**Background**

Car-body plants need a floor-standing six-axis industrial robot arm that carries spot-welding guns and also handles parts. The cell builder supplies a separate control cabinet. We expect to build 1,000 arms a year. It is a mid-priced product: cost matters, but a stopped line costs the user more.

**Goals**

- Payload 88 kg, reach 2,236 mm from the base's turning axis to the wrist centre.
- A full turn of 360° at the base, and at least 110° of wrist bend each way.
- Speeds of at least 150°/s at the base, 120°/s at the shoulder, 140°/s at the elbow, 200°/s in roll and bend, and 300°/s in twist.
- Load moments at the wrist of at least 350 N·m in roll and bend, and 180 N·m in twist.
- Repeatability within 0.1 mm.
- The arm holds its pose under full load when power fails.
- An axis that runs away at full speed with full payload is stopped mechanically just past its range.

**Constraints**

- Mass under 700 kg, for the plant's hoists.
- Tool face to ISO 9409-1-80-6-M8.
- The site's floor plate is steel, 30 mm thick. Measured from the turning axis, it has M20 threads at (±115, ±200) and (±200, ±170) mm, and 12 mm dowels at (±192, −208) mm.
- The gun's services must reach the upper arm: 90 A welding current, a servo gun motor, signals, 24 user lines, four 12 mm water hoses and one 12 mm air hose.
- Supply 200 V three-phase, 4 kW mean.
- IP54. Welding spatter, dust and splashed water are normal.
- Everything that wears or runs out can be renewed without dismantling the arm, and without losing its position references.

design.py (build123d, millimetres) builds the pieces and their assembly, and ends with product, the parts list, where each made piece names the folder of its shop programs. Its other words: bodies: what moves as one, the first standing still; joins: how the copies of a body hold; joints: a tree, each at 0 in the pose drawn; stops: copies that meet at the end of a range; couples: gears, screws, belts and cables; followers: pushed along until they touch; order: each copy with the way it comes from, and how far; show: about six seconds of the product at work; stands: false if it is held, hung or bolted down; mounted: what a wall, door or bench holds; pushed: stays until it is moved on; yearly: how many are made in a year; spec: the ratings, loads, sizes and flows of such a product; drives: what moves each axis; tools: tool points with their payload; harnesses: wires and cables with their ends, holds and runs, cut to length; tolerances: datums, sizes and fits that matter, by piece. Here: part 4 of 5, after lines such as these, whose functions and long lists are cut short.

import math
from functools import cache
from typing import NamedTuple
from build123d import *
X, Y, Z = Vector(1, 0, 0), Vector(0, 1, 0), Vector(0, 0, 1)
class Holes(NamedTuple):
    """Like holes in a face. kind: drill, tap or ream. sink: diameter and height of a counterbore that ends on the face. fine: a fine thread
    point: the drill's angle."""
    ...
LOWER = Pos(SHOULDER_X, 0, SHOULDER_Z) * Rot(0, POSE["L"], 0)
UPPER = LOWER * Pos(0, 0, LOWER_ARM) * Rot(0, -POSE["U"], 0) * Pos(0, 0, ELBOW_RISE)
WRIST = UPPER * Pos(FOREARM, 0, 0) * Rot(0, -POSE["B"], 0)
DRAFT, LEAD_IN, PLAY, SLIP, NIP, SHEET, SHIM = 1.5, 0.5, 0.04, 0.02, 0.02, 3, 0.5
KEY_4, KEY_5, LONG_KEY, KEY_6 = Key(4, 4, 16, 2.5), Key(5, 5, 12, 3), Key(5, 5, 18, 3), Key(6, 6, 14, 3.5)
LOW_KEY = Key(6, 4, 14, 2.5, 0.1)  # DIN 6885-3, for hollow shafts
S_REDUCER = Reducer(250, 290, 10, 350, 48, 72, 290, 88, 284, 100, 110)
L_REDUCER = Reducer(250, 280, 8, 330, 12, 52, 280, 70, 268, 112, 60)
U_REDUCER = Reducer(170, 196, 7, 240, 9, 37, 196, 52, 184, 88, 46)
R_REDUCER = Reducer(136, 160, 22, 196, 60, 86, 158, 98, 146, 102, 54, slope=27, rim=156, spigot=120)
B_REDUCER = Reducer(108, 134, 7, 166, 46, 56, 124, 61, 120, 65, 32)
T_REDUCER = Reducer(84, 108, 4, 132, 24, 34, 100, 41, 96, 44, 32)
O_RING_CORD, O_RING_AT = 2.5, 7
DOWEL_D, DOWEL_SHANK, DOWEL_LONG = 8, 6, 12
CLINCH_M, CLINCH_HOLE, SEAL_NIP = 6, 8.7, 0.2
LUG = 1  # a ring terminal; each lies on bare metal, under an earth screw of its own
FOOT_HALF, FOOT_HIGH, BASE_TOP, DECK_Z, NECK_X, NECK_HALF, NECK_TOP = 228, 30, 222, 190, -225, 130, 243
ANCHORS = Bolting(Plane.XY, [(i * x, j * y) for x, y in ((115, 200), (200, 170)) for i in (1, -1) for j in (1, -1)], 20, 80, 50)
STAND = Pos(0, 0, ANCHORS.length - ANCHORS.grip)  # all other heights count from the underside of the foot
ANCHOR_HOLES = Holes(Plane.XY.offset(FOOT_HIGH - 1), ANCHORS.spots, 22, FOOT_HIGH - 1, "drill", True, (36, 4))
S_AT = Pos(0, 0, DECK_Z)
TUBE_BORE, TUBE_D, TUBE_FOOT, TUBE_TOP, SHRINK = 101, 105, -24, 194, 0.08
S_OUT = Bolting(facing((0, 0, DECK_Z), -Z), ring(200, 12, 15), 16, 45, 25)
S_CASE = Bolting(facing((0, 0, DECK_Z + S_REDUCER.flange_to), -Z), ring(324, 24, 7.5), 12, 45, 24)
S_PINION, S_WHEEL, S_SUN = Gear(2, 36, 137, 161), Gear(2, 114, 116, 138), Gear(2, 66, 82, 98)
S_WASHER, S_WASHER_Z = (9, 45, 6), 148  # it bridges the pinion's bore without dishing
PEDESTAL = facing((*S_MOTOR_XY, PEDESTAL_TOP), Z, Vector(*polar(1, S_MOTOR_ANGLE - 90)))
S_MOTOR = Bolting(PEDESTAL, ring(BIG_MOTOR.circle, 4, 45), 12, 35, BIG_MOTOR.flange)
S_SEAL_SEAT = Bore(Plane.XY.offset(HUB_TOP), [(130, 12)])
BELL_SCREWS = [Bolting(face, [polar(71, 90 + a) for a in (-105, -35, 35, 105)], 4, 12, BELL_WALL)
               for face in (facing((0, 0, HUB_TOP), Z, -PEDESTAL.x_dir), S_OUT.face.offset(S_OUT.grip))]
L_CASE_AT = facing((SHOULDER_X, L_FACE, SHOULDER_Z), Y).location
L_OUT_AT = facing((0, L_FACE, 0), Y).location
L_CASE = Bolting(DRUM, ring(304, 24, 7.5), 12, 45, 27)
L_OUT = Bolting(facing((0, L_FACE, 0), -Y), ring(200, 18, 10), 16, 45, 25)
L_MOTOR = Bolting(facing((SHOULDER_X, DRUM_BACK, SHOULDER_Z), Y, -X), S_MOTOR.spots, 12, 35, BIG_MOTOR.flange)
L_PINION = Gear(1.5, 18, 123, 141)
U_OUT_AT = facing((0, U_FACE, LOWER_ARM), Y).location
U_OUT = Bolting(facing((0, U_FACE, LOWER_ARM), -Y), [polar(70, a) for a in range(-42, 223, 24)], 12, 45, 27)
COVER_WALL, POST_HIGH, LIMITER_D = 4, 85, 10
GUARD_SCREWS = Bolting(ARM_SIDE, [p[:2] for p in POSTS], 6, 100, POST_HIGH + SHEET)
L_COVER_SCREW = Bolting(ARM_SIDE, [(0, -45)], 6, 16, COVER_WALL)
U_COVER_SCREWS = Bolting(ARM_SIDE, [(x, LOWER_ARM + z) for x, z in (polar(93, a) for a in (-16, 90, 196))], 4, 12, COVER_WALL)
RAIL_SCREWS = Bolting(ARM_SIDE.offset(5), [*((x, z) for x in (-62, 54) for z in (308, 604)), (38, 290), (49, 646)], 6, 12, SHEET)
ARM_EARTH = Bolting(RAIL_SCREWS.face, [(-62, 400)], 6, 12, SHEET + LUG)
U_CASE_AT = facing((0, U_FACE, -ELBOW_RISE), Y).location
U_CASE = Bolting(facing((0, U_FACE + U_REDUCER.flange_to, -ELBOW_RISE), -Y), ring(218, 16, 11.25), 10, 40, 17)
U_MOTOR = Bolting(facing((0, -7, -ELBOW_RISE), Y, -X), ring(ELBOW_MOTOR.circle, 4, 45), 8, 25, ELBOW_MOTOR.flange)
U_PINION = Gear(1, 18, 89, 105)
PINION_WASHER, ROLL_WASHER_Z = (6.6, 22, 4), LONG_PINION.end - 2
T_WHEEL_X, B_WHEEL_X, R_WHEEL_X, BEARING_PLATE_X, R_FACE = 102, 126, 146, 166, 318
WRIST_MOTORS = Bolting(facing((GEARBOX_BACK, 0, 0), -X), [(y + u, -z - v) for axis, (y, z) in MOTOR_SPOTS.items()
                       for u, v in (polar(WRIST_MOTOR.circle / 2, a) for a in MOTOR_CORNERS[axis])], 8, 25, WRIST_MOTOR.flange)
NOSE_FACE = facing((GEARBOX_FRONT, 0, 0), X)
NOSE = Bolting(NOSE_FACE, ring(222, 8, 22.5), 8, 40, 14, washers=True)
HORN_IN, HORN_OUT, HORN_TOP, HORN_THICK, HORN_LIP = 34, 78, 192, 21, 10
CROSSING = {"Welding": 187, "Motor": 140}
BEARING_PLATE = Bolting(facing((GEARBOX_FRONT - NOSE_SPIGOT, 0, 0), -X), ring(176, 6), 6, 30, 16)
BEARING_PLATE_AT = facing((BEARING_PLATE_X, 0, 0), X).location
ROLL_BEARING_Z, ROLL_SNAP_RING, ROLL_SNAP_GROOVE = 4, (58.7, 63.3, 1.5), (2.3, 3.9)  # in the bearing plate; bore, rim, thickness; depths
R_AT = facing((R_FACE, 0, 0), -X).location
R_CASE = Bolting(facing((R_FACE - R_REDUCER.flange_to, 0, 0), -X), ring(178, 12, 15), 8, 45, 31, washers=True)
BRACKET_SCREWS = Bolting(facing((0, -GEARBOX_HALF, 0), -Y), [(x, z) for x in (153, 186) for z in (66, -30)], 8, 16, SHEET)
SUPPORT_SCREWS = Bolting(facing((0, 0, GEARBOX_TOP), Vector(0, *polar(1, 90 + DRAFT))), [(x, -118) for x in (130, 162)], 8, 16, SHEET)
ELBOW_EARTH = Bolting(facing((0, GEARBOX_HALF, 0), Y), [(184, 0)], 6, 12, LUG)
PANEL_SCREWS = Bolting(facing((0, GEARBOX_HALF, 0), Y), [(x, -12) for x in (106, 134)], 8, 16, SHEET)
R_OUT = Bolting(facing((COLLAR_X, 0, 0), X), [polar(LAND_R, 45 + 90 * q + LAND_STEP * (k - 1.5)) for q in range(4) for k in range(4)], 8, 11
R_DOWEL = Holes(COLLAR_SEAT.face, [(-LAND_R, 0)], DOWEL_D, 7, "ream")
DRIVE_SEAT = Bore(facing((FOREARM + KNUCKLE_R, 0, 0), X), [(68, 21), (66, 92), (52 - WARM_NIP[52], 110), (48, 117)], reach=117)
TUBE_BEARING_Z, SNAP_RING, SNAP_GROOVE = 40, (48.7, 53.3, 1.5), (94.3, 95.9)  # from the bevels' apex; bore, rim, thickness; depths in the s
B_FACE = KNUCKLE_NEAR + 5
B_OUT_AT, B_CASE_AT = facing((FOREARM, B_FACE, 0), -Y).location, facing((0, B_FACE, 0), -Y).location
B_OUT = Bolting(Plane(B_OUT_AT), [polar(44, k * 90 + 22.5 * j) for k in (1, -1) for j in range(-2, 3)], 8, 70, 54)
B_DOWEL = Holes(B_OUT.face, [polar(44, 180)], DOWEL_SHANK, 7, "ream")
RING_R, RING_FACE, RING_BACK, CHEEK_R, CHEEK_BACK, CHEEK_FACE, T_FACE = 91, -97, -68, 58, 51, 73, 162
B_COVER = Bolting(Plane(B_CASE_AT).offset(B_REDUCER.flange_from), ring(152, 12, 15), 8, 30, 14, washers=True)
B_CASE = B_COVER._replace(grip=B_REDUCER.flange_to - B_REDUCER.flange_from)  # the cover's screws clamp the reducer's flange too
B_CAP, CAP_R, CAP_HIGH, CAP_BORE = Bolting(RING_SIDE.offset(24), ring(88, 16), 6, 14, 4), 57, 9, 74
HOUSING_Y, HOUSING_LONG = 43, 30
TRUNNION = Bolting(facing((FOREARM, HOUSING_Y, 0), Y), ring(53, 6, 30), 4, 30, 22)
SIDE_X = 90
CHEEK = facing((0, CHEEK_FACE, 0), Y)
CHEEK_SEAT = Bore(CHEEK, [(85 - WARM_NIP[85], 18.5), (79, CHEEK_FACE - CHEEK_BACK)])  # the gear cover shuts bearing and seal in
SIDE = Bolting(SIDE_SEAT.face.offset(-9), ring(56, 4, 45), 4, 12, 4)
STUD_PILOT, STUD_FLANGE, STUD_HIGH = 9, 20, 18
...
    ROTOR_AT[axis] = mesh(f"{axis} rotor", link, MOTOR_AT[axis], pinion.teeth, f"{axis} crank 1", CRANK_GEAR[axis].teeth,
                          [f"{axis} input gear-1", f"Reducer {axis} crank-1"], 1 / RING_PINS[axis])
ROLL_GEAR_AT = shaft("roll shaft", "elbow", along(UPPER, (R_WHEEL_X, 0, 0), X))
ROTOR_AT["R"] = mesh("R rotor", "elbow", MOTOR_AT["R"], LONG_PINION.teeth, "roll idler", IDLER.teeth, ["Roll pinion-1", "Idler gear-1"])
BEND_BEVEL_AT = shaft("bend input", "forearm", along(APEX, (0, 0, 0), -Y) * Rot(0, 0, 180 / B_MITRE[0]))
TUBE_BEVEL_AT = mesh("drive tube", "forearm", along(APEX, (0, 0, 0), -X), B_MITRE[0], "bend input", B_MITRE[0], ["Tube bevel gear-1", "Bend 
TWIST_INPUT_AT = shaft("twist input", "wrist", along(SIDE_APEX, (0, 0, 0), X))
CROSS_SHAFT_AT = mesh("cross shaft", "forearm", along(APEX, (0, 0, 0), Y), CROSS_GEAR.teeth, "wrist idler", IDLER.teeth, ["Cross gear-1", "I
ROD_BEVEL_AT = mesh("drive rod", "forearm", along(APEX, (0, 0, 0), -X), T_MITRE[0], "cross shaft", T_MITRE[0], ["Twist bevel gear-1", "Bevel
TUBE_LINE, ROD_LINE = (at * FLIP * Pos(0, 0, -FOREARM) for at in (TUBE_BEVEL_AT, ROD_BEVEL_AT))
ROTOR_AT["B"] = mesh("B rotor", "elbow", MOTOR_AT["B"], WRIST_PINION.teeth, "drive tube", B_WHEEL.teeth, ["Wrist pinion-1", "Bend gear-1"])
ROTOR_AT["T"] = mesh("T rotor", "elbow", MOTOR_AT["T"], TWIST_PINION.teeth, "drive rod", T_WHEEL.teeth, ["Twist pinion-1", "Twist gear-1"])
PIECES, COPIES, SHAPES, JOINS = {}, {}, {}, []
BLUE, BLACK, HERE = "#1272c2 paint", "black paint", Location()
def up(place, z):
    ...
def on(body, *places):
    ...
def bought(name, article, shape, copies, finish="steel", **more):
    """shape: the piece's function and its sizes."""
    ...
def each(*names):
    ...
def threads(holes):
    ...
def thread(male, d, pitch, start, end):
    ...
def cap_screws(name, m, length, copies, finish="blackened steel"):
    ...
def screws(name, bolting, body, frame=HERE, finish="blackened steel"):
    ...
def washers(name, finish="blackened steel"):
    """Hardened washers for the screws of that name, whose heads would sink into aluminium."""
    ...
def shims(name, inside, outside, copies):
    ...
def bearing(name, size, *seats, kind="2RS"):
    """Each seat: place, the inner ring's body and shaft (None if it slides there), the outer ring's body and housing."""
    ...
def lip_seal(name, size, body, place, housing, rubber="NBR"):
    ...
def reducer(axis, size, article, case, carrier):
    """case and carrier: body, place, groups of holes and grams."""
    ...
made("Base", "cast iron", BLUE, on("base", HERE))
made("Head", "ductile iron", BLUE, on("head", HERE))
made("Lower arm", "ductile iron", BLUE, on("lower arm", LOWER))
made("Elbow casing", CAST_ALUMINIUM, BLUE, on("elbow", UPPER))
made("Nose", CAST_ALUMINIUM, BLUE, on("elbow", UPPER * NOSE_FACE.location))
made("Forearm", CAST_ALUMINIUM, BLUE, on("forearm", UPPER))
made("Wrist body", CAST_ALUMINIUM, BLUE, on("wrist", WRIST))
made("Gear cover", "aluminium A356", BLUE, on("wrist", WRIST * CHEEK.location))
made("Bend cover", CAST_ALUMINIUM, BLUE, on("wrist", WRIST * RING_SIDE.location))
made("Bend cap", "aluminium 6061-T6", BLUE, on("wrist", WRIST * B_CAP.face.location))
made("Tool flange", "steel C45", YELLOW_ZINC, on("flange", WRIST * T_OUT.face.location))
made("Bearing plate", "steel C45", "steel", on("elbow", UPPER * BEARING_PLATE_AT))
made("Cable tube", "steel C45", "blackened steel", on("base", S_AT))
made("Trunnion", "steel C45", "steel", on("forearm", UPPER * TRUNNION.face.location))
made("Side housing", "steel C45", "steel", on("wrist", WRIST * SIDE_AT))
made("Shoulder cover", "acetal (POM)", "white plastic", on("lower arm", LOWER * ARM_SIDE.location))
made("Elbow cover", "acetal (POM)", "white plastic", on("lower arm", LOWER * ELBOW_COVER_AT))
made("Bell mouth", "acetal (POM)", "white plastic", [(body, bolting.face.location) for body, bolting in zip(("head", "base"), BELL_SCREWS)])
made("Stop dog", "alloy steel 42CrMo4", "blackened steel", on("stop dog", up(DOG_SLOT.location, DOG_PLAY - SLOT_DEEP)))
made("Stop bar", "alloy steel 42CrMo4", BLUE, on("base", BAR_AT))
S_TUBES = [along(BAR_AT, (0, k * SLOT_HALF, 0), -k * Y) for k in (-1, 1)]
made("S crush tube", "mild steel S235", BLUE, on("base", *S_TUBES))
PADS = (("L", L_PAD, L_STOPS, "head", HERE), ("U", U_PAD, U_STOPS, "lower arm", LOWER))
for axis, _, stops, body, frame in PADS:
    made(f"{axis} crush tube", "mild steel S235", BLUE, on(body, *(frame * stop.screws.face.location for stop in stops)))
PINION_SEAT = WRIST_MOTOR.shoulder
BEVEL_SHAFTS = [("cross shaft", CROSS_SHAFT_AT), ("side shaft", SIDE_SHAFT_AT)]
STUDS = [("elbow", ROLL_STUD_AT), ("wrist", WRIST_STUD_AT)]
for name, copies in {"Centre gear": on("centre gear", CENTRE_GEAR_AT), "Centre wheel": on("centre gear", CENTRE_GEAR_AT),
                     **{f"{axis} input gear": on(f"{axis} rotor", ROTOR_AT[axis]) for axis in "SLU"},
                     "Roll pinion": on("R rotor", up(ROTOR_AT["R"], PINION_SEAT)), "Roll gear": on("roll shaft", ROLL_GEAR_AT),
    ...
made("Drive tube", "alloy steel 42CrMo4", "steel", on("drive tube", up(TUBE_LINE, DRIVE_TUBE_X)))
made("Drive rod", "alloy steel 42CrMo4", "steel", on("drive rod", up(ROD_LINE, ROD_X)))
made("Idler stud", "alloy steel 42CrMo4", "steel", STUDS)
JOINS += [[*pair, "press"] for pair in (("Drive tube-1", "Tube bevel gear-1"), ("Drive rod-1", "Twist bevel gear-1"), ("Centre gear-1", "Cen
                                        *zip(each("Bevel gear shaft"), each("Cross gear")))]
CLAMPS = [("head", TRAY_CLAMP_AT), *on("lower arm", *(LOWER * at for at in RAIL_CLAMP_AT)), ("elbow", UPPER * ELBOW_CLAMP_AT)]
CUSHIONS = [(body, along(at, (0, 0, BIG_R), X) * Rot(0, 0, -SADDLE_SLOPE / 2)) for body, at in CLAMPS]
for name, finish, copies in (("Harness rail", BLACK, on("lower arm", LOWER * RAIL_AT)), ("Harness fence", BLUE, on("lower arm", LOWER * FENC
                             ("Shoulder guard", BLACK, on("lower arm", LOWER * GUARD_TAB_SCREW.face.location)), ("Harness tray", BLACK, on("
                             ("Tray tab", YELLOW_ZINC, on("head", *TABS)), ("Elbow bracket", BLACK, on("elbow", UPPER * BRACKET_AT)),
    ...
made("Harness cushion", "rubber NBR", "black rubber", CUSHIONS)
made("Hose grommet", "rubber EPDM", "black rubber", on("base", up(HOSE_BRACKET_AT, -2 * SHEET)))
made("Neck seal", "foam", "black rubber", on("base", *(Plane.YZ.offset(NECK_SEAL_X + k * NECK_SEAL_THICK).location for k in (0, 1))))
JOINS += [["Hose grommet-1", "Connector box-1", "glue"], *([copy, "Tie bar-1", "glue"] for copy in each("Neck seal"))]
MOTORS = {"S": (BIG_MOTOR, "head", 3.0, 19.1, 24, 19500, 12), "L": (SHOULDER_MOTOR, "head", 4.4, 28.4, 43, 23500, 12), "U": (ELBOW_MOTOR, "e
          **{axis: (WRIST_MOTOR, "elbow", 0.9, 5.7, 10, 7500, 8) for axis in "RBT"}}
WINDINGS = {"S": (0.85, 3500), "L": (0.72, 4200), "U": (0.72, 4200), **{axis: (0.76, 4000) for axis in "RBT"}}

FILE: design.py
for name, axes in (("Motor S", "S"), ("Motor L", "L"), ("Motor U", "U"), ("Wrist motor", "RBT")):
    size, body, power, torque, brake, grams, screw = MOTORS[axes[0]]
    constant, top = WINDINGS[axes[0]]
    article = f"AC servomotor 200 V {power} kW, rated {torque} N m at {torque / constant:.1f} A, top speed {top} rpm, with shaft oil seal, 24 V brake {brake} N m and absolute encoder that counts turns without a battery"
    bought(f"{name} case", article, (make_motor_case, size, screw), on(body, *(MOTOR_AT[a] for a in axes)), BLACK, material="aluminium", grams=0.72 * grams)
    bought(f"{name} rotor", article, (make_motor_rotor, size), [(f"{a} rotor", ROTOR_AT[a]) for a in axes], material="steel", grams=0.28 * grams, threads=threads(rotor_hole(size)))

# The reducers come with their own main bearings and oil seals; discs and pins are not drawn
reducer("S", S_REDUCER, "hollow two-stage cycloidal reducer with main bearings, RV-200C class, ratio 35, rated 1960 N m",
        ("head", S_AT, [S_CASE.seen_from(S_AT).clear()], 16000), ("base", S_AT, [S_OUT.seen_from(S_AT).tapped(), S_PASSAGE], 27000))
reducer("L", L_REDUCER, "two-stage cycloidal reducer with main bearings, RV-500N class, ratio 172, rated 4900 N m",
        ("head", L_CASE_AT, [L_CASE.seen_from(L_CASE_AT).clear(13)], 14500), ("lower arm", LOWER * L_OUT_AT, [L_OUT.seen_from(L_OUT_AT).tapped()], 35000))
reducer("U", U_REDUCER, "two-stage cycloidal reducer with main bearings, RV-160N class, ratio 150, rated 1600 N m",
        ("elbow", UPPER * U_CASE_AT, [U_CASE.seen_from(U_CASE_AT).clear(11)], 5500), ("lower arm", LOWER * U_OUT_AT, [U_OUT.seen_from(U_OUT_AT).tapped()], 13000))
# Forearm, wrist and payload tilt its bearing with 1,200 N m at rest, and with 2,950 at the peak of U.
article = reducer("R", R_REDUCER, "hollow cycloidal reducer with crossed-roller main bearing, size 200 class, ratio 50, rated 710 N m, tilting moment 3300 N m",
                  ("elbow", UPPER * R_AT, [R_CASE.seen_from(R_AT).tapped()], 6200), ("forearm", UPPER * R_AT, [R_OUT.seen_from(R_AT).tapped(), opposite(R_DOWEL, R_AT)._replace(d=DOWEL_SHANK), *R_WAY], 7600))
bought("Reducer R input", article, (make_reducer_sleeve,), on("roll shaft", UPPER * R_AT), material="steel", grams=850)
# The carrier's screws go in through holes in the back of the case.
B_ACCESS = Holes(B_OUT.seen_from(UPPER.inverse() * WRIST * B_CASE_AT).face.offset(B_REDUCER.length), B_OUT.spots, 15, 2, through=True)
article = reducer("B", B_REDUCER, "cycloidal reducer with main bearings, RV-42N class, ratio 53, rated 412 N m",
                  ("wrist", WRIST * B_CASE_AT, [B_CASE.seen_from(B_CASE_AT).clear(), B_ACCESS], 2400),
                  ("forearm", UPPER * B_OUT_AT, [B_OUT.seen_from(B_OUT_AT).clear(9), opposite(Holes(B_DOWEL.face, B_DOWEL.spots, DOWEL_D, DOWEL_LONG / 2), B_OUT_AT)], 3400))
bought("Reducer B input", article, (make_reducer_shaft, B_REDUCER, B_MITRE[1], B_MITRE_BACK + SHIM, B_REDUCER.length - B_FACE, 1, ROD_D, LONG_KEY, 6), on("bend input", BEND_BEVEL_AT),
       material="steel", grams=430, threads=threads(end_hole(B_MITRE[1] + 0.3, -1)))
article = reducer("T", T_REDUCER, "cycloidal reducer with main bearings, ratio 47, rated 220 N m",
                  ("wrist", WRIST * T_AT, [T_CASE.seen_from(T_AT).clear()], 1250), ("flange", WRIST * T_AT, [T_OUT.seen_from(T_AT).tapped()], 1500))
bought("Reducer T input", article, (make_reducer_shaft, T_REDUCER, T_MITRE[1], T_MITRE_BACK + SHIM, T_FACE - SIDE_X, 7, ROD_TIP, KEY_4, 5), on("twist input", TWIST_INPUT_AT),
       material="steel", grams=220, threads=threads(end_hole(T_MITRE[1] + 0.3, -1, 5)))

# Each bearing's clearance class leaves it some play at the tightest of its fits.
bearing("Centre bearing", "6824", *((up(S_AT, z), "centre gear", "Centre gear-1", "head", "Head-1") for z in (160, 144)), kind="2RS C3")
bearing("Roll bearing", "6908", (up(UPPER * BEARING_PLATE_AT, ROLL_BEARING_Z), "roll shaft", "Roll gear-1", "elbow", None), kind="2RS C3")
bought("Roll snap ring", "snap ring for bores SB 62", (make_snap_ring, *ROLL_SNAP_RING), on("elbow", up(UPPER * BEARING_PLATE_AT, ROLL_SNAP_GROOVE[1] - ROLL_SNAP_RING[2])),
       "blackened steel", material="spring steel", flexible=True)
bearing("Pinion bearing", "6011", (up(ROTOR_AT["S"], 92), "S rotor", "S input gear-1", "head", None), kind="open")
bearing("Tube bearing", "6808", *((up(TUBE_BEVEL_AT, TUBE_BEARING_Z + z), "drive tube", None, "forearm", "Forearm-1") for z in (7, 0)),
        (ROLL_GEAR_AT, "drive tube", None, "roll shaft", "Roll gear-1"), kind="2RS C4")
bought("Snap ring", "snap ring for bores SB 52", (make_snap_ring, *SNAP_RING), on("forearm", up(UPPER * DRIVE_SEAT.face.location, -SNAP_GROOVE[1])), "blackened steel", material="spring steel", flexible=True)
bearing("Mitre bearing", "6804", (up(ROD_BEVEL_AT, MITRE_BEARING_Z), "drive rod", "Twist bevel gear-1", "drive tube", None), kind="2RS C4")
# Tube and rod are pushed in and out by hand until their shims are right, and then go in with retaining compound on these rings.
JOINS += [[ring_, "Tube bevel gear-1", "glue"] for ring_ in ("Tube bearing inner ring-1", "Tube bearing inner ring-2", "Mitre bearing outer ring-1")]
bearing("Rod bearing", "6805", (up(ROD_LINE, B_WHEEL_X), "drive rod", "Twist gear-1", "drive tube", None), kind="2RS C4")
bearing("Steady bearing", "6702", (up(ROD_LINE, ROD_X + STEADY_Z), "drive rod", "Drive rod-1", "drive tube", None), kind="2RS C3")
bearing("Cheek bearing", "6813", (up(WRIST * CHEEK.location, -CHEEK_SEAT.steps[0][1]), "forearm", None, "wrist", "Wrist body-1"), kind="2RS C3")
bearing("Bevel bearing", "6002", *((up(at, z), body, f"Bevel gear shaft-{k}", link, None) for k, ((body, at), link) in enumerate(zip(BEVEL_SHAFTS, ("forearm", "wrist")), 1)
                                   for z in (HOUSING_Y, CHEEK_FACE - 9)))
bearing("Idler bearing", "6900", *((up(at, 4 + z), link, None, body, f"Idler gear-{k}") for k, ((link, at), body) in enumerate(zip(STUDS, ("roll idler", "wrist idler")), 1)
                                   for z in (0, IDLER_RIB[1])), kind="2RS C4")
bought("Idler spacer", "ground spacer ring 10 x 13 x 2", (make_ring, 10.1, 13, IDLER_RIB[1] - IDLER_RIB[0]), [(link, up(at, 4 + IDLER_RIB[0])) for link, at in STUDS], material="steel")
lip_seal("S seal", (TUBE_D, 130, 12), "head", S_SEAL_SEAT.face.location * FLIP, "Head-1")
lip_seal("L seal", (55, 72, 9), "head", up(MOTOR_AT["L"], 9), "Head-1", "FKM")
lip_seal("U seal", (42, 62, 8), "elbow", up(MOTOR_AT["U"], 8), "Elbow casing-1", "FKM")
lip_seal("Roll seal", (40, 55, 7), "elbow", up(UPPER * BEARING_PLATE_AT, ROLL_BEARING_Z + 13), "Bearing plate-1")
lip_seal("Tube seal", (TUBE_TRACK, 48, 4), "forearm", up(TUBE_BEVEL_AT, 60) * FLIP, "Forearm-1")
lip_seal("Cross seal", (ROD_D, 26, 7), "forearm", up(CROSS_SHAFT_AT, HOUSING_Y + 11.5), "Trunnion-1")
lip_seal("Cheek seal", (65, 85, 8), "wrist", up(WRIST * CHEEK.location, -8), "Wrist body-1")
bought("Tube O-ring", f"ORING {S_REDUCER.bore}x{O_RING_CORD}", (make_o_ring, S_REDUCER.bore), on("base", up(S_AT, -1)), "black rubber", material="rubber NBR")
# It keeps the centre gear from walking down out of its bearings
bought("Thrust washer", "steel-backed PTFE thrust washer 106 x 126 x 1.5", (make_ring, 106, 126, 1.5), on("base", up(S_AT, S_SUN.start - 2)), material="steel")
# Its rubber is 0.6 thick, on a steel cup that is not drawn apart
bought("End cap", "rubber-covered end cap seal 68 x 8", (turned, [(0, 6), (32, 6), (32, 0), (34 + SEAL_NIP / 2, 0), (34 + SEAL_NIP / 2, 8), (0, 8)]),
       on("forearm", up(UPPER * DRIVE_SEAT.face.location, -DRIVE_SEAT.steps[0][1])), "black rubber", material="rubber NBR")
JOINS.append(["End cap-1", "Forearm-1", "press"])

bought("Long key", "DIN 6885 A parallel key 5 x 5 x 18", (make_key, LONG_KEY),
       on("bend input", BEND_BEVEL_AT * key_seat(LONG_KEY, ROD_D, (B_MITRE[1] + B_MITRE_BACK) / 2).location), material="steel C45")
bought("Key 4", "DIN 6885 A parallel key 4 x 4 x 16", (make_key, KEY_4), [("drive rod", up(ROD_LINE, ROD_X) * key_seat(*DRIVE_ROD["seats"][0]).location),
       ("twist input", TWIST_INPUT_AT * key_seat(KEY_4, ROD_TIP, (T_MITRE[1] + T_MITRE_BACK) / 2).location)], material="steel C45")
bought("Key 5", "DIN 6885 A parallel key 5 x 5 x 12", (make_key, KEY_5), [(body, at * key_seat(KEY_5, ROD_D, MITRE_KEY).location) for body, at in BEVEL_SHAFTS], material="steel C45")
bought("Key 6", "DIN 6885 A parallel key 6 x 6 x 14", (make_key, KEY_6), on("centre gear", CENTRE_GEAR_AT * key_seat(*CENTRE_GEAR["seats"][0]).location), material="steel C45")
bought("Low key", "DIN 6885-3 A low parallel key 6 x 4 x 14", (make_key, LOW_KEY), [*on("drive tube", *(up(TUBE_LINE, DRIVE_TUBE_X) * key_seat(*seat).location for seat in DRIVE_TUBE["seats"])),
       ("roll shaft", ROLL_GEAR_AT * key_seat(*ROLL_WHEEL["seats"][0]).location)], material="steel C45")
bought("Gear shim", "shim pack 15 x 20 x 1, in steps of 0.05", (make_ring, 15.1, 20, 1), [(body, up(at, CHEEK_FACE)) for body, at in BEVEL_SHAFTS], material="steel")
shims("Tube shim", 40, 43, on("drive tube", up(TUBE_BEVEL_AT, TUBE_BEARING_Z - SHIM)))
shims("Rod shim", 29, 32, on("drive tube", up(TUBE_BEVEL_AT, MITRE_FLOOR - SHIM)))
shims("Mitre shim", ROD_D, 20, [*((body, up(at, HOUSING_Y - SHIM)) for body, at in BEVEL_SHAFTS), ("bend input", up(BEND_BEVEL_AT, B_MITRE_BACK))])
shims("Twist shim", ROD_TIP, 18, on("twist input", up(TWIST_INPUT_AT, T_MITRE_BACK)))
for name, d, size, groove in (("Tube", DRIVE_TUBE_D, TUBE_RING, TUBE_GROOVE), ("Rod", ROD_D, ROD_RING, ROD_GROOVE)):
    bought(f"{name} snap ring", f"snap ring for shafts SW {d}", (make_snap_ring, *size), [(body, up(at, groove[2] - size[2])) for body, at in COPIES[f"Drive {name.lower()}"]],
           "blackened steel", material="spring steel", flexible=True)
bought("Idler washer", "hardened washer {} x {} x {}, 45 HRC".format(*IDLER_WASHER), (make_ring, *IDLER_WASHER), [(body, up(at, STUD_HIGH)) for body, at in STUDS], material="steel")
cap_screws("Idler screw, thread lock", 6, 40, [(body, up(at, STUD_HIGH + IDLER_WASHER[2])) for body, at in STUDS])
bought("Carrier dowel", f"hardened diamond locating pin with shoulder, head {DOWEL_D} f7, shank {DOWEL_SHANK} p6, {DOWEL_LONG} long", (make_diamond_pin,),
       on("forearm", UPPER * R_DOWEL.face.location * Pos(*R_DOWEL.spots[0]) * FLIP, UPPER * B_DOWEL.face.location * Pos(*B_DOWEL.spots[0])), material="steel")
JOINS += [[*pair, "press"] for pair in zip(each("Carrier dowel"), each("Reducer R carrier", "Forearm"))]
PINION_ENDS = [(f"{axis} rotor", up(ROTOR_AT[axis], PINION_SEAT + z)) for axis, z in (("B", 40), ("T", 40), ("R", ROLL_WASHER_Z))]
SHAFT_ENDS = [("bend input", up(BEND_BEVEL_AT, B_MITRE[1]) * FLIP), *((body, up(at, MITRE_SHAFT_END)) for body, at in BEVEL_SHAFTS)]
END_WASHER = "hardened shaft end washer {} x {} x {}, 45 HRC"
bought("Pinion washer", END_WASHER.format(*PINION_WASHER), (make_ring, *PINION_WASHER), PINION_ENDS, material="steel")
bought("Gear washer", "DIN 440 washer 6.6 x 22 x 2", (make_ring, 6.6, 22, 2), SHAFT_ENDS, material="steel")
cap_screws("Gear screw, thread lock", 6, 14, [(body, up(at, PINION_WASHER[2])) for body, at in PINION_ENDS[:-1]] + [(body, up(at, 2)) for body, at in SHAFT_ENDS])
cap_screws("Roll pinion screw, thread lock", 6, 35, [(body, up(at, PINION_WASHER[2])) for body, at in PINION_ENDS[-1:]])
# An end screw holds each twist bevel gear against its shaft's shoulder; the rod hangs on that screw when the forearm points up
BEVEL_ENDS = [(body, up(at, T_MITRE[1]) * FLIP) for body, at in (("twist input", TWIST_INPUT_AT), ("drive rod", ROD_BEVEL_AT))]
bought("T gear washer", "ISO 7093 washer 5.3 x 15 x 1.2", (make_ring, 5.3, 15, 1.2), BEVEL_ENDS, material="steel")
cap_screws("T gear screw, thread lock", 5, 12, [(body, up(at, 1.2)) for body, at in BEVEL_ENDS])
bought("S gear washer", END_WASHER.format(*S_WASHER), (make_ring, *S_WASHER), on("S rotor", up(ROTOR_AT["S"], S_WASHER_Z)), material="steel")
for axis, length, seat in (("S", 90, S_WASHER_Z + S_WASHER[2]), ("L", 80, L_PINION.end), ("U", 65, U_PINION.end)):
    cap_screws(f"{axis} gear screw, thread lock", 8, length, on(f"{axis} rotor", up(ROTOR_AT[axis], seat)))

BRIGHT = "zinc steel"

for row in (("S carrier screw", S_OUT, "base"), ("S case screw", S_CASE, "head"), ("S motor screw", S_MOTOR, "head", HERE, BRIGHT), ("L case screw", L_CASE, "head"),
            ("L carrier screw", L_OUT, "lower arm", LOWER), ("L motor screw", L_MOTOR, "head", HERE, BRIGHT), ("U carrier screw", U_OUT, "lower arm", LOWER),
            ("U case screw", U_CASE, "elbow", UPPER), ("U motor screw", U_MOTOR, "elbow", UPPER, BRIGHT),
            ("Wrist motor screw", WRIST_MOTORS, "elbow", UPPER, BRIGHT), ("Bearing plate screw", BEARING_PLATE, "elbow", UPPER),
            ("R case screw", R_CASE, "elbow", UPPER), ("Forearm screw", R_OUT, "forearm", UPPER, BLUE), ("B carrier screw", B_OUT, "forearm", UPPER), ("Trunnion screw", TRUNNION, "forearm", UPPER),
            ("Bend cover screw", B_COVER, "wrist", WRIST, BLUE), ("Bend cap screw", B_CAP, "wrist", WRIST, BLUE), ("Side housing screw", SIDE, "wrist", WRIST),
            ("Gear cover screw", GEAR_COVER, "wrist", WRIST, BLUE), ("T case screw", T_CASE, "wrist", WRIST, BLUE), ("Flange screw", T_OUT, "flange", WRIST),
            ("Guard screw", GUARD_SCREWS, "lower arm", LOWER, BRIGHT), ("Guard tab screw, thread lock", GUARD_TAB_SCREW, "lower arm", LOWER, BRIGHT),
            ("Shoulder cover screw", L_COVER_SCREW, "lower arm", LOWER, BRIGHT), ("Elbow cover screw, thread lock", U_COVER_SCREWS, "lower arm", LOWER, BRIGHT),
            ("Rail screw, thread lock", RAIL_SCREWS, "lower arm", LOWER, BRIGHT), ("Fence screw, thread lock", FENCE_SCREWS, "lower arm", LOWER, BRIGHT),
            ("Bracket screw, thread lock", BRACKET_SCREWS, "elbow", UPPER, BRIGHT), ("User panel screw, thread lock", PANEL_SCREWS, "elbow", UPPER, BRIGHT), ("Box screw", BOX_SCREWS, "base", HERE, BRIGHT),
            ("Tie bar screw", TIE_BAR_SCREWS, "base", HERE, BRIGHT), ("Connector plate screw", PLATE_SCREWS, "base", HERE, BRIGHT),
            ("Hose bracket screw", HOSE_SCREWS, "base", HERE, BRIGHT),
            ("Support screw, thread lock", SUPPORT_SCREWS, "elbow", UPPER, BRIGHT), ("Stop bar screw, thread lock", BAR_SCREW, "base")):
    screws(*row)
cap_screws("Bell mouth screw, thread lock", 4, 12, [(body, at) for (body, _), bolting in zip(COPIES["Bell mouth"], BELL_SCREWS) for at in bolting.places()], BRIGHT)
# Button heads, as the shoulder's loop of the motor harness slides over one of them
bought("Tray screw, thread lock", f"ISO7380 M{TRAY_SCREWS.m}x{TRAY_SCREWS.length}", (make_button_screw, TRAY_SCREWS.m, TRAY_SCREWS.length), on("head", *TRAY_SCREWS.places()), BRIGHT)
screws("Nose screw", NOSE, "elbow", UPPER, BLUE)
# At 24 kN a screw the carriers of R and B slip at 3,900 and 1,580 N m, against peaks of 1,000; the dowels keep their zero.
washers("R case")
for name in ("Nose", "Forearm", "Bend cover"):
    washers(name, BLUE)
cap_screws("Tab screw, thread lock", TAB_SCREWS.m, TAB_SCREWS.length, on("head", *TAB_SCREWS.places(), *CLIP_BRACKET_SCREWS.places()), BRIGHT)
cap_screws("Earth screw", BASE_EARTH.m, BASE_EARTH.length, on("base", *BASE_EARTH.places()) + on("lower arm", *ARM_EARTH.places(LOWER)) + on("elbow", *ELBOW_EARTH.places(UPPER)), BRIGHT)
for name, d in CLIP_BORES.items():
    bought(f"{name} bundle clip", f"DIN 3016 rubber-lined P-clip {d} x {CLIP_WIDE}", (make_clip, d), list(zip(("base", "head"), CLIPS_AT[name])), BRIGHT, material="steel", grams=30)
cap_screws("Clip screw, thread lock", 6, 10, [(body, at) for body, bolting in zip(("base", "head"), CLIP_SCREWS) for at in bolting.places()], BRIGHT)
cap_screws("Saddle screw, thread lock", SADDLE.m, SADDLE.length, [(body, place) for body, at in CLAMPS for place in SADDLE.places(at)], BRIGHT)
bought("Saddle stud", f"STUD M{SADDLE.m}x12", (make_stud, SADDLE.m, 12), [(body, at * Pos(0, BUNDLE_GAP, 2 * SMALL_R)) for body, at in CLAMPS], BRIGHT)
bought("Saddle nut", f"ISO7040 M{SADDLE.m}", (make_lock_nut, SADDLE.m, 10, 7), [(body, up(at, 2 * SADDLE_SHEET)) for body, at in COPIES["Saddle stud"]], BRIGHT)
JOINS += [[*pair, "press"] for pair in zip(each("Saddle stud"), each("Saddle step"))]
for name, (d, x), z in zip(("Big cuff tie", "Small cuff tie"), CUSHION_BORES, (-TIE_AT, TIE_AT)):
    bought(name, f"cable tie {TIE_WIDE} x 200, PA66", (make_cable_tie, d + 2 * CUFF_WALL - SLEEVE_SQUEEZE), [(body, at * Pos(x, 0, z) * Rot(0, 0, -25)) for body, at in CUSHIONS],
           "white plastic", material="nylon")
    JOINS += [[*pair, "tie"] for pair in zip(each(name), each("Harness cushion"))]
CLINCHED = [(sheet, body, up(at, -grip - SHEET) * FLIP) for name, grip, sheets in (
    ("Saddle screw, thread lock", SADDLE_SHEET, 2 * ["Harness tray-1"] + 4 * ["Harness rail-1"] + 2 * ["Elbow bracket-1"]), ("Fence screw, thread lock", SHEET, 4 * ["Harness rail-1"]),
    ("Tray screw, thread lock", SHEET, each("Tray tab")), ("Guard tab screw, thread lock", SHEET, ["Harness fence-1"]), ("Hose bracket screw", SHEET, 2 * ["Connector box-1"]),
    ("Connector plate screw", SHEET, 4 * ["Connector box-1"] + 4 * ["Box side-1"]), ("Clip screw, thread lock", CLIP_TAIL, 2 * ["Tie bar-1"] + 2 * ["Clip bracket-1"]))
    for sheet, (body, at) in zip(sheets, COPIES[name])]
bought("Clinch nut", f"CLINCH M{CLINCH_M}", (make_clinch_nut,), [nut[1:] for nut in CLINCHED], BRIGHT)
JOINS += [[copy, nut[0], "press"] for copy, nut in zip(each("Clinch nut"), CLINCHED)]
for name, bolting, long in (("Guard sleeve", GUARD_SCREWS, POST_HIGH), ("Cover sleeve", L_COVER_SCREW, COVER_WALL)):
    bought(name, f"steel spacer sleeve 6.2 x {LIMITER_D} x {long}", (make_ring, 6.2, LIMITER_D, long),
           on("lower arm", *(up(at, -bolting.grip) for at in bolting.places(LOWER))), BRIGHT, material="steel")
screws("Anchor bolt", ANCHORS, "base")
bought("Anchor spacer", "hardened spacer sleeve 21 x 30 x 21", (make_ring, 21, 30, ANCHORS.grip - ANCHOR_HOLES.depth), on("base", *(Pos(x, y, ANCHOR_HOLES.depth) for x, y in ANCHORS.spots)),
       BRIGHT, material="steel")
for axis, size, stops, body, frame in PADS:
    bought(f"{axis} stop buffer", "polyurethane buffer pad {} x {} x {}, 92 Shore A, on a steel back".format(*size), (make_stop_pad, size, stops[0].screws),
           on(body, *(up(frame * stop.screws.face.location, stop.screws.grip - PAD_BACK) for stop in stops)), "black rubber", material="TPU")
    cap_screws(f"{axis} buffer screw, thread lock", 5, stops[0].screws.length, on(body, *(at for stop in stops for at in stop.screws.places(frame))))
bought("S stop buffer", "polyurethane buffer ring {} x {} x {}, 92 Shore A".format(*S_BUFFER), (make_ring, *S_BUFFER),
       on("base", *(up(at, S_TUBE[2]) for at in S_TUBES)), "black rubber", material="TPU")
JOINS += [[buffer, "Stop bar-1", "press"] for buffer in each("S stop buffer")]
bought("Grease plug", f"DIN 906 sealing plug M{PLUG_M} x {PLUG_PITCH}", (make_grease_plug,), [(body, frame * h.face.location * Pos(*spot, -PLUG_SUNK)) for body, frame, groups in
       (("base", HERE, BASE_WAY[:1]), ("head", HERE, HEAD_PLUGS), ("lower arm", LOWER, [port for port, *_ in ARM_WAYS]), ("elbow", UPPER, ELBOW_PLUGS),
        ("elbow", UPPER * NOSE_FACE.location, [NOSE_PLUG]), ("forearm", UPPER * R_AT, R_WAY[:1]), ("forearm", UPPER, [KNUCKLE_PLUG]), ("wrist", WRIST, BODY_PLUGS),
        ("wrist", WRIST * B_CAP.face.location, [BEND_CAP_PLUG]), ("wrist", WRIST * CHEEK.location, [DOME_PLUGS])) for h in groups for spot in h.spots],
       BRIGHT, material="steel", threads=thread(True, PLUG_M, PLUG_PITCH, 0, -PLUG_LONG))

SHELF = UPPER * up(SHELF_AT, SHEET)
BASE_PANEL = PLATE_OUTSIDE.location
SQUARE_SOCKETS, HOODED_SOCKET = on("base", *(BASE_PANEL * Pos(*at) for at in BASE_SOCKETS.values())), SHELF * Pos(*ELBOW_WELD)
ROUND_SOCKETS = on("base", BASE_PANEL * Pos(*BASE_USER)) + on("elbow", up(SHELF * Pos(*ELBOW_USER), -SHEET) * FLIP)
UNIONS = on("base", *INLET_UNIONS, *ROOF_UNIONS, BASE_PANEL * Pos(*BASE_AIR)) + on("elbow", *(SHELF * Pos(*at) for at in (*ELBOW_WATER, ELBOW_AIR)))
bought("Panel socket", "heavy-duty connector, bulkhead housing size 24 B with a frame of six modules", (make_square_socket,), SQUARE_SOCKETS, "grey paint", material="aluminium", grams=190)
bought("Elbow socket", "heavy-duty connector, closed feed-through housing size 24 B, IP65, with a frame of six modules and M50 multi-hole gland", (make_hooded_socket,),
       on("elbow", HOODED_SOCKET), "grey paint", material="aluminium", grams=480)
bought("User socket", "round flange receptacle, shell size 20, 24 pins, with sealed backshell, IP65", (make_round_socket,), ROUND_SOCKETS, "aluminium", material="aluminium", grams=70)
cap_screws("Socket screw", 4, 8, [(body, at * Pos(u, v, 4)) for body, at in SQUARE_SOCKETS for u, v in SOCKET_HOLES] + on("elbow", *(HOODED_SOCKET * Pos(u, v, 4) for u, v in HOOD_HOLES)), BRIGHT)
cap_screws("User socket screw", 3, 6, [(body, at * Pos(u, v, 3)) for body, at in ROUND_SOCKETS for u, v in ROUND_HOLES], BRIGHT)
bought("Hose union", "push-in bulkhead union for 12 mm hose, M20 x 1", (make_union,), UNIONS, "chrome", material="brass", threads=thread(True, UNION_D, 1, 0, -UNION_IN))
bought("Union nut", "bulkhead lock nut M20 x 1", (make_union_nut,), UNIONS, "brass", material="brass", threads=thread(False, UNION_D, 1, -SHEET, -SHEET - 5))

# ---------------------------------------------------------------- wiring
# Amplifiers, contactors and the stop button are in the controller's cabinet; the stop button takes power off the motors and lets the brakes fall in.
# Panel socket 2: 200 V three-phase from one amplifier a motor (S 22.5 A, L 39.4 A, U 22.1 A, R, B and T 7.5 A), earth, and 24 V 1 A for each brake.
# Each lead bears its motor's rated current; in the bundle all six bear 80% of it at once, more than any working cycle asks.
# Panel socket 3: 5 V 0.2 A, shared by two pairs of cores, and a screened data pair for each encoder.
# Panel socket 1: welding current (90 A), gun motor and gun signals; user socket 1: 24 user lines. Both end at the user panel on the elbow.
# Modules, with the earth on the frame. Power: two of 2 x 70 A (L), two of 4 x 40 A (S, U), two of 12 x 10 A (wrist motors, brakes). Encoders: three of 12 pins, and three blanks.
# Welding: a double one with two 8 mm contacts (100 A, 50 mm2), 6 x 16 A (gun motor), two screened ones (gun encoder, fieldbus) and 12 pins (gun signals).
# 16 mm2 earth leads go to base, lower arm and elbow, and through motor L to the head. Each socket's frame earths its panel through four screws in bare threads,
# and the coat is masked under the screws of every sheet piece. The cabinet holds the fuses.

def at_all(frame, *points):
    return [point(STAND * frame, *p) for p in points]


def end(copy, by, frame, at, out, **more):
    return {"on": copy, "by": by, "at": point(STAND * frame, *at), "out": way(frame, out), **more}


def socket_rear(socket, panel, by, place, depth, **more):
    return end(panel, by, place, (0, 0, -SHEET - depth), -Z, drawn=socket, row=way(place, Y), fitted_in_place=True, **more)


def hose_end(k, collar):
    return end(f"Hose union-{k}", "fitting", UNIONS[k - 1][1], (0, 0, UNION_OUT if collar else -UNION_IN), Z if collar else -Z)


def earth_end(k, out):
    return end(f"Earth screw-{k}", "ring M6", COPIES["Earth screw"][k - 1][1], (0, 0, -LUG), out, row=way(COPIES["Earth screw"][k - 1][1], Z), after=f"Earth screw-{k}")


def hold(frame, at, direction, **how):
    return {**how, "at": point(STAND * frame, *at), "along": way(frame, direction)}


def cushion_holds(bore):
    return {f"c{k}": hold(at, (CUSHION_BORES[bore][1], 0, 0), Z, by=f"Harness cushion-{k}", after=f"Saddle screw, thread lock-{2 * k}") for k, (_, at) in enumerate(CUSHIONS, 1)}


def clip_holds(name):
    clips = {key: hold(at, clip_eye(CLIP_BORES[name]), X, by=copy, after=screw) for key, at, copy, screw in
             zip(("foot", "head"), CLIPS_AT[name], each(f"{name} bundle clip"), each("Clip screw, thread lock")[list(CLIP_BORES).index(name)::2])}
    return {**clips, "neck": hold(HERE, (NECK_SEAL_X - 14, *NECK_HOLES[name]), X)}


def elbow_holds(name, d, rise=0):
    """Ties on the support, and under the far horn's lip; rise: the bundle's slope toward the dome between them."""
    x = CROSSING[name]
    return {"support": hold(UPPER * SUPPORT_AT, (x, SUPPORT_TIE_Y, SUPPORT_RISE + d / 2), (0, 1, rise), tie="Harness support-1"),
            "horn": hold(UPPER, (x, HORN_TIE_Y, HORN_TOP - HORN_LIP - d / 2), (0, 1, -rise / 2), tie="Nose-1")}


def sleeved(*via):
    return {"via": list(via), "cover": "grey sleeve"}


def hose(colour, start, stop):
    return {"kind": f"{colour} PU hose", "d": 12, "from": start, "to": stop}


MOTOR_CASE = {**{a: f"Motor {a} case-1" for a in "SLU"}, **{a: f"Wrist motor case-{k}" for k, a in enumerate("RBT", 1)}}
MOTOR_WIRE = {"S": 6, "L": 16, "U": 6, "R": 1, "B": 1, "T": 1}
EARTH_LEAD = "16 mm2 flex 600 V green-yellow"
MOTOR_ENDS, MOTOR_CABLES, MOTOR_WIRES = {}, [], []
for k, (axis, mm2) in enumerate(MOTOR_WIRE.items()):
    amps = round(MOTORS[axis][3] / WINDINGS[axis][0], 1)
    power = [(f"{axis}_U", "red", amps), (f"{axis}_V", "white", amps), (f"{axis}_W", "black", amps), ("PE", "green-yellow", 0), (f"{axis}_BRAKE", "brown 0.75 mm2", 1),
             (f"{axis}_BRAKE_0V", "blue 0.75 mm2", 1)]
    encoder = [("+5V", "red", 0.1), ("0V", "black", 0.1), (f"{axis}_DATA_A", "blue", 0.02), (f"{axis}_DATA_B", "white", 0.02), ("+5V", "orange", 0.1), ("0V", "grey", 0.1)]
    for socket, plug, kind, cores, mouth in zip(("power", "encoder"), ("M40 6" if axis in "SLU" else "M23 6", "M12 8"), (f"6x{mm2} robot cable", "6x0.25 twisted screened robot cable"), (power, encoder), motor_sockets(MOTORS[axis][0])):
        MOTOR_ENDS[f"{axis}_{socket}"] = end(MOTOR_CASE[axis], plug, MOTOR_AT[axis], mouth, X, keyed="by the length of its tail and a marker sleeve")
        if socket == "power" and axis in "SLU":  # single cores, as a jacket of this size wouldn't bear the twist of axis S
            MOTOR_WIRES += [[net, f"power.{6 * k + pin}", f"{axis}_power.{pin}", f"{mm2 if pin < 5 else 0.75} mm2 flex 600 V {colour.split()[0]}", load]
                            for pin, (net, colour, load) in enumerate(cores, 1)]
        else:
            MOTOR_CABLES.append({"kind": kind, "from": socket, "to": f"{axis}_{socket}", "cores": [[net, str(6 * k + pin), str(pin), *rest] for pin, (net, *rest) in enumerate(cores, 1)]})

# The leads to the connector plate lie in loops, so that it can be drawn 60 off the box with everything wired.
MOTOR_HARNESS = {
    "name": "Motor harness", "after": "User panel screw, thread lock-2",
    "ends": {"power": socket_rear("Panel socket-2", "Connector plate-1", "heavy-duty 37", SQUARE_SOCKETS[1][1], 2, amps=70, keyed="coding pins"),
             "encoder": socket_rear("Panel socket-3", "Connector plate-1", "heavy-duty 36", SQUARE_SOCKETS[2][1], 2, amps=10, keyed="coding pins"),
             "user_in": socket_rear("User socket-1", "Connector plate-1", "M23 24", ROUND_SOCKETS[0][1], BACKSHELL),
             "user_out": socket_rear("User socket-2", "User panel-1", "M23 24", ROUND_SOCKETS[1][1], BACKSHELL),
             "earth": earth_end(1, X), "air_in": hose_end(9, False), "air_out": hose_end(14, True), **MOTOR_ENDS},
    "holds": {**clip_holds("Motor"), "split": hold(HERE, (-138, 166, 339), (-1, 0.2, 0)),
              "post": hold(HERE, (-242, -84, 346), Y, tie="Harness tray-1"), **cushion_holds(1),
              **elbow_holds("Motor", SMALL_BUNDLE, 0.18), "fan": hold(UPPER, (20, 190, 165), -X)},
    "runs": [{"via": ["power", 240, *at_all(HERE, (-283, 12, 165)), "neck"], "cover": "ties"}, {"via": ["encoder", 240, *at_all(HERE, (-292, 85, 45)), "neck"], "cover": "ties"},
             ["user_in", 260, *at_all(HERE, (-290, 95, 205), (-262, 80, 125)), "neck"],
             ["air_in", 250, *at_all(HERE, (-305, 100, 160), (-275, 85, 100)), "neck"],
             ["power", 300, *at_all(HERE, (-320, 20, 205), (-260, 60, 215)), "earth"],
             sleeved("neck", 62.2, "foot", 1112, *at_all(HERE, (-25, 26, 135), (-4, 25, 230), (-4, 25, 390), (-4, 70, 590), (15, 160, 550), (0, 165, 370)), "head",
                     49.5, "split", 355, *at_all(HERE, (-215, 160, 338), (-268, 50, 340)), "post", 215, *at_all(HERE, (-200, -160, 340)), "c1",
                     765, *at_all(HERE, (100, -205, 342), (205, -240, 355), (268, -250, 470), (255, -250, 630)), "c2", 451, "c3",
                     442, *at_all(LOWER, (-15, -258, 860), (-5, -259, 980)), "c4", 286, *at_all(UPPER, (135, -215, 115)), "support", 147, *at_all(UPPER, (140, -10, 178)), "horn", 220, *at_all(UPPER, (110, 155, 175)), "fan"),
             {"via": ["split", 270, *at_all(HERE, (-210, 245, 430)), "S_power"], "cover": "sleeve"}, ["split", 460, *at_all(HERE, (-195, 240, 440), (-95, 220, 610)), "S_encoder"],
             {"via": ["split", 660, *at_all(HERE, (-190, 200, 400), (-60, 265, 450), (60, 250, 540), (110, 160, 630)), "L_power"], "cover": "sleeve"},
             ["split", 585, *at_all(HERE, (-195, 205, 395), (-60, 275, 430), (100, 270, 490)), "L_encoder"],
             *(["fan", long, name] for name, long in (("user_out", 190), ("air_out", 220), ("R_power", 106), ("R_encoder", 140), ("B_power", 210), ("B_encoder", 235))),
             *(["fan", long, *at_all(UPPER, (-75, 60, 180), (-65, -40, 180)), name] for name, long in (("T_power", 370), ("T_encoder", 370))),
             {"via": ["fan", 470, *at_all(UPPER, (-110, 190, 90), (-205, 140, -40)), "U_power"], "cover": "sleeve"}, ["fan", 480, *at_all(UPPER, (-95, 200, 20), (-165, 190, -130)), "U_encoder"]],
    "wires": [*MOTOR_WIRES, ["PE", "power.37", "earth.1", EARTH_LEAD, 0]],
    "cables": [*MOTOR_CABLES, *2 * [{"kind": "12x0.75 robot cable", "from": "user_in", "to": "user_out", "amps": 2}], hose("black", "air_in", "air_out")]}

WATER = list(enumerate(("blue", "blue", "white", "white"), 1))
CORE_COLOURS = ("white", "brown", "green", "yellow", "grey", "pink", "blue", "red", "black", "violet", "orange", "white-green")
# The gun motor's cable has three phases, an earth and the pair of its brake.
GUN_CABLES = [{"kind": f"{len(loads)}x{mm2} {build}", "d": 11.5, "from": "weld_in", "to": "weld_out",
               "cores": [[f"{net}_{k + 1}", str(first + k), str(first + k), CORE_COLOURS[k], amps] for k, amps in enumerate(loads)]} for net, first, mm2, build, loads in
              (("GUN_MOTOR", 4, 2.5, "robot cable", [12, 12, 12, 0, 1, 1]), ("GUN_ENCODER", 10, 0.5, "twisted screened robot cable", 6 * [0.2]),
               ("GUN_SIGNAL", 16, 0.75, "robot cable", 12 * [1]), ("FIELDBUS", 28, 1, "twisted screened robot cable", 4 * [1]))]
WELDING_HARNESS = {
    "name": "Welding harness", "after": "User panel screw, thread lock-2",
    "ends": {"weld_in": socket_rear("Panel socket-1", "Connector plate-1", "heavy-duty 31", SQUARE_SOCKETS[0][1], 2, amps=100, mm2=50, keyed="coding pins"),
             "weld_out": end("User panel-1", "heavy-duty 31", HOODED_SOCKET, (0, 0, HOOD_HIGH), Z, drawn="Elbow socket-1", row=way(HOODED_SOCKET, Y), fitted_in_place=True, amps=100, mm2=50),
             "earth": earth_end(2, -Y), "bond": earth_end(3, Y), "arm_earth": earth_end(4, -Y), "elbow_earth": earth_end(5, -Y),
             **{f"water_in{k}": {**hose_end(4 + k, False), "after": "Hose bracket screw-2"} for k, _ in WATER}, **{f"water_out{k}": hose_end(9 + k, True) for k, _ in WATER}},
    "holds": {**clip_holds("Welding"), **{f"wall{k}": hold(HOSE_BRACKET_AT, (*at, -1.5 * SHEET), Z, by="Hose grommet-1", after="Hose bracket screw-2") for k, at in enumerate(HOSE_HOLES, 1)},
              **cushion_holds(0), **elbow_holds("Welding", BIG_BUNDLE), "fan": hold(UPPER, (150, 175, 135), (-1, 0.6, -0.6))},
    "runs": [{"via": ["weld_in", 240, *at_all(HERE, (-283, -48, 165)), "neck"], "cover": "ties"}, ["weld_in", 260, *at_all(HERE, (-330, -80, 190), (-270, -30, 228)), "earth"], ["bond", 140, *at_all(HERE, (-245, -68, 120)), "neck"],
             *([f"water_in{k}", outside, f"wall{k}", inside, "neck"] for k, (outside, inside) in enumerate(((142, 205), (141, 185), (99, 215), (98, 185)), 1)),
             sleeved("neck", 40.2, "foot", 1169, *at_all(HERE, (-15, -24, 130), (6, -21, 230), (6, -21, 390), (30, 60, 595), (55, 200, 520), (-5, 232, 360)), "head",
                     730, *at_all(HERE, (-225, 205, 385), (-275, 95, 425), (-290, -6, 410), (-288, -98, 365), (-261, -165, 345), (-170, -215, 342)), "c1",
                     710, *at_all(HERE, (14, -232, 338), (115, -262, 343), (195, -262, 390), (236, -258, 470), (236, -256, 620)), "c2", 451, "c3",
                     452, *at_all(LOWER, (-50, -262, 860), (-45, -265, 990)), "c4", 310, *at_all(UPPER, (130, -225, 145)), "support", 140, "horn", 130, "fan"),
             ["c2", 160, "arm_earth"], ["fan", 140, "elbow_earth"],
             sleeved("fan", 175, "weld_out"), *(["fan", long, f"water_out{k}"] for k, long in enumerate((165, 165, 143, 151), 1))],
    # The earth contact of each welding socket is made for 35 mm2, and takes two 16 mm2 leads in one crimp.
    "wires": [*([f"WELD_{pin}", f"weld_in.{pin}", f"weld_out.{pin}", f"50 mm2 flex 600 V {colour}", 90] for pin, colour in enumerate(("black", "brown"), 1)),
              *(["PE", *ends, EARTH_LEAD, 0] for ends in (("weld_in.3", "earth.1"), ("weld_in.3", "weld_out.3"), ("weld_out.3", "elbow_earth.1"), ("bond.1", "arm_earth.1")))],
    "cables": [*GUN_CABLES, *(hose(colour, f"water_in{k}", f"water_out{k}") for k, colour in WATER)]}

HARNESSES = [MOTOR_HARNESS, WELDING_HARNESS]
for (k, colour), (x, y), (_, z) in zip(WATER, HOSE_TOPS, HOSE_INLETS):
    outer = k % 2
    HARNESSES.append({"name": f"Water loop {k}", "ends": {"inlet": hose_end(k, True), "roof": hose_end(3 + k + 2 * outer, True)}, "cables": [hose(colour, "inlet", "roof")],
                      "runs": [["inlet", 385 + 35 * outer, *at_all(HERE, (-364, y - 20, z + 14), (-300 + 20 * outer, y - 50, 175), (-270 + 20 * outer, y - 45, 250), (-310 + 24 * outer, y - 20, 305)), "roof"]]})


# ---------------------------------------------------------------- order of assembly

def put(names, direction=None, travel=None):
    step = {"put": each(*names.split(" + "))}
    return {**step, "from": direction, "travel": travel} if travel else step


def group(name, steps, direction, travel):
    return [{"group": name, "steps": steps}, put(f"@{name}", direction, travel)]


def rings(name, k=1):
    return f"{name} inner ring-{k} + {name} outer ring-{k}"


def fit_on(name, travel, which=None, sense=1):
    """Puts copies along their own z axis, as screws, keys and washers go in."""
    steps = {}
    for k in which or range(1, len(COPIES[name]) + 1):
        direction = way(COPIES[name][k - 1][1], Z) * sense
        steps.setdefault(tuple(round(v, 3) for v in direction), {"put": [], "from": direction, "travel": travel})["put"].append(f"{name}-{k}")
    return list(steps.values())


def screw_in(name, which=None):
    return fit_on(name, SHAPES[name][2] + 5, which)


def one_by_one(screw, washer):
    return [step for k in range(1, len(COPIES[screw]) + 1) for name in (washer, screw) for step in fit_on(name, SHAPES[screw][2] + 5, [k])]


def pinion_end(k):
    return [*fit_on("Pinion washer", 20, [k]), *screw_in("Gear screw, thread lock", [k])]


def shaft_end(k):
    return [*fit_on("Gear washer", 20, [k]), *screw_in("Gear screw, thread lock", [len(PINION_ENDS[:-1]) + k])]


def bevel_end(k):
    return [*fit_on("T gear washer", 20, [k]), *screw_in("T gear screw, thread lock", [k])]


def main_reducer(axis, direction):
    return group(f"reducer {axis}", [put(f"Reducer {axis} case + Reducer {axis} carrier + Reducer {axis} crank"), put(f"{axis} O-ring", -direction, 90)], direction, 140)


def main_motor(axis, pinion=(), washer=()):
    forward = way(MOTOR_AT[axis], Z)
    return [*group(f"motor {axis}", [put(f"Motor {axis} case + Motor {axis} rotor"), *(pinion or [put(f"{axis} input gear", forward, 90)]), *washer, *screw_in(f"{axis} gear screw, thread lock")], -forward, 190),
            *screw_in(f"{axis} motor screw")]


def wrist_motor(k, pinion, end):
    return group(f"wrist motor {k}", [put(f"Wrist motor case-{k} + Wrist motor rotor-{k}"), put(pinion, AHEAD, 60), *end], -AHEAD, 200)


def idler(k, direction):
    return [put(f"Idler stud-{k}", direction, 30), *group(f"idler {k}", [put(f"Idler gear-{k}"), put(rings("Idler bearing", 2 * k - 1), -direction, 15), put(f"Idler spacer-{k}", direction, 15),
            put(rings("Idler bearing", 2 * k), direction, 15)], direction, 40), *fit_on("Idler washer", 10, [k]), *screw_in("Idler screw, thread lock", [k])]


def buffers(axis):
    return [*fit_on(f"{axis} crush tube", 30), *fit_on(f"{axis} stop buffer", 30), *screw_in(f"{axis} buffer screw, thread lock")]


def bevel_shaft(k):
    """Both bearings are pressed on by their inner rings, and slide into their housing."""
    return [*group(f"bevel shaft {k}", [put(f"Bevel gear shaft-{k}"), put(f"Mitre shim-{k}", Y, 50), put(rings("Bevel bearing", 2 * k - 1), Y, 50)], -Y, 60), put(rings("Bevel bearing", 2 * k), Y, 30)]


def clinched(sheet):
    """A sheet piece, and the nuts that are pressed into it on the bench."""
    return [put(sheet), *fit_on("Clinch nut", 6, [k for k, nut in enumerate(CLINCHED, 1) if nut[0] == sheet])]


def bracket(sheet, direction, travel):
    return group(f"{sheet} with nuts", clinched(sheet), direction, travel)


def saddle(k):
    out = way(CLAMPS[k - 1][1], Z)
    return [put(f"Harness cushion-{k}", out, 60), *({"put": [f"{size} cuff tie-{k}"], "in_place": "tied"} for size in ("Big", "Small")),
            *group(f"saddle step {k}", [put(f"Saddle step-{k}"), put(f"Saddle stud-{k}", -out, 15)], out, 60), put(f"Saddle clamp-{k}", out, 60), put(f"Saddle nut-{k}", out, 12)]


def clips(k):
    return [*(put(f"{name} bundle clip-{k}", Z, 20) for name in CLIP_BORES), *screw_in("Clip screw, thread lock", [2 * k - 1, 2 * k])]


def sockets(square, its_screws, k, unions):
    return [*fit_on(square, 40), *screw_in("Socket screw", its_screws), *fit_on("User socket", 40, [k]), *screw_in("User socket screw", range(4 * k - 3, 4 * k + 1)),
            *fit_on("Hose union", 25, unions), *fit_on("Union nut", 20, unions, -1)]


AHEAD, OUTWARD = way(UPPER, X), way(WRIST, X)
# A sleeve through the seal's empty seat backs the roll bearing's inner ring while the gear is pressed in.
ROLL_UNIT = [put("Nose"), *group("reducer R", [put("Reducer R case + Reducer R carrier + Reducer R input"), put("R O-ring", -AHEAD, 20), put("Carrier dowel-1", AHEAD, 15)], AHEAD, 30),
             *fit_on("R case washer", 25), *screw_in("R case screw"),
             *group("roll shaft", [put("Bearing plate"), put(rings("Roll bearing"), -AHEAD, 20), put("Roll snap ring", -AHEAD, 10), put("Roll gear", -AHEAD, ROLL_LONG), put("Roll seal", AHEAD, 110),
                                   *fit_on("Low key", 10, [2]), *idler(1, -AHEAD)], -AHEAD, 120), *screw_in("Bearing plate screw")]
# The wrist body lies in a nest until the trunnion, a push fit in bearing and forearm, takes it over.
WRIST_UNIT = [put("Forearm"), put("Carrier dowel-2", -Y, 15), put("Tube seal", AHEAD, 130), put(rings("Tube bearing", 1), AHEAD, 130), put(rings("Tube bearing", 2), AHEAD, 130), put("Snap ring", AHEAD, 130),
              *group("drive tube", [put("Drive tube"), *fit_on("Low key", 10, [1]), put("Tube bevel gear", AHEAD, 60), put("Tube shim", -AHEAD, DRIVE_TUBE_LONG + 10),
                                    put("Rod shim", AHEAD, 20)], AHEAD, 1000),
              *group("drive rod", [put("Drive rod"), put(rings("Steady bearing"), -AHEAD, STEADY_Z + 10), *fit_on("Key 4", 10, [1]),
                                   *group("rod bevel", [put("Twist bevel gear-1"), put(rings("Mitre bearing"), -AHEAD, 20)], AHEAD, 30), *bevel_end(2)], AHEAD, 1020), put("End cap", AHEAD, 80),
              *group("wrist body", [put("Wrist body"), put(rings("Cheek bearing"), Y, 30)], OUTWARD, 190),
              *group("trunnion", [put("Trunnion"), put("Cross seal", Y, 30), *bevel_shaft(1)], Y, 80), *screw_in("Trunnion screw"), put("Cheek seal", Y, 20),
              *group("reducer B", [put("Reducer B case + Reducer B carrier + Reducer B input"), put("Mitre shim-3", Y, 30), *fit_on("Long key", 10),
                                   put("Bend bevel gear", Y, 30), *shaft_end(1)], -Y, 100), *screw_in("B carrier screw"),
              put("Bend cover", -Y, 40), *fit_on("Bend cover washer", 25), *screw_in("Bend cover screw"), put("Bend cap", -Y, 20), *screw_in("Bend cap screw"),
              *group("side shaft", [put("Side housing"), *bevel_shaft(2)], Y, 80),
              *screw_in("Side housing screw"), put("Gear shim", Y, 25), *fit_on("Key 5", 8), put("Cross gear", Y, 25), *shaft_end(2), *shaft_end(3), *idler(2, Y),
              put("Gear cover", Y, 40), *screw_in("Gear cover screw"),
              *group("reducer T", [put("Reducer T case + Reducer T carrier + Reducer T input"), put("Twist shim", -OUTWARD, 30), *fit_on("Key 4", 5, [2]), put("Twist bevel gear-2", -OUTWARD, 30),
                                   *bevel_end(1)], OUTWARD, 50),
              *screw_in("T case screw"), put("Tool flange", OUTWARD, 20), *screw_in("Flange screw")]
# The robot is built on an open stand, as the screws of reducer S go in from below, and is anchored last.
ORDER = [put("Base"), put("Cable tube", Z, 60), put("Tube O-ring", Z, TUBE_TOP + 10),
         put("S crush tube", Z, 60), put("S stop buffer + Stop dog", Z, 70), put("Stop bar", Y, 2 * NECK_HALF + 10), *screw_in("Stop bar screw, thread lock"),
         *group("head", [put("Head"), put(rings("Centre bearing", 1), -Z, 130), put(rings("Centre bearing", 2), -Z, 130),
                         *group("centre gear", [put("Centre gear"), *fit_on("Key 6", 10), put("Centre wheel", Z, 70)], -Z, 130), put("Thrust washer", -Z, 40),
                         *main_reducer("S", -Z), *screw_in("S case screw"), put("S seal", Z, 30)], Z, 240), *screw_in("S carrier screw"),
         {"put": ["Bell mouth-1"], "path": [Z * 5, -PEDESTAL.x_dir * 60, -Y * 200]}, put("Bell mouth-2", -Z, 180), *screw_in("Bell mouth screw, thread lock"),
         *main_motor("S", group("S pinion", [put("S input gear"), put(rings("Pinion bearing"), Z, 110)], -Z, 90), fit_on("S gear washer", 20)),
         *buffers("L"), *main_reducer("L", -Y), *screw_in("L case screw"),
         put("Lower arm", -Y, 200), *screw_in("L carrier screw"), put("L seal", Y, 30), *main_motor("L"),
         *buffers("U"), *group("elbow", [put("Elbow casing"), put("U seal", Y, 90), *main_reducer("U", -Y), *screw_in("U case screw")], Y, 80),
         *screw_in("U carrier screw"), *main_motor("U"),
         *group("forearm unit", [*ROLL_UNIT, *group("wrist", WRIST_UNIT, AHEAD, 280), *one_by_one("Forearm screw", "Forearm washer"),
                                 put(rings("Tube bearing", 3), -AHEAD, 60), put("Bend gear", -AHEAD, 60), put("Tube snap ring", -AHEAD, 50),
                                 *group("twist gear", [put("Twist gear"), put(rings("Rod bearing"), AHEAD, 15)], -AHEAD, 40), put("Rod snap ring", -AHEAD, 15)], AHEAD, 130),
         *one_by_one("Nose screw", "Nose washer"),
         *wrist_motor(1, "Roll pinion", [*fit_on("Pinion washer", 20, [3]), *screw_in("Roll pinion screw, thread lock")]),
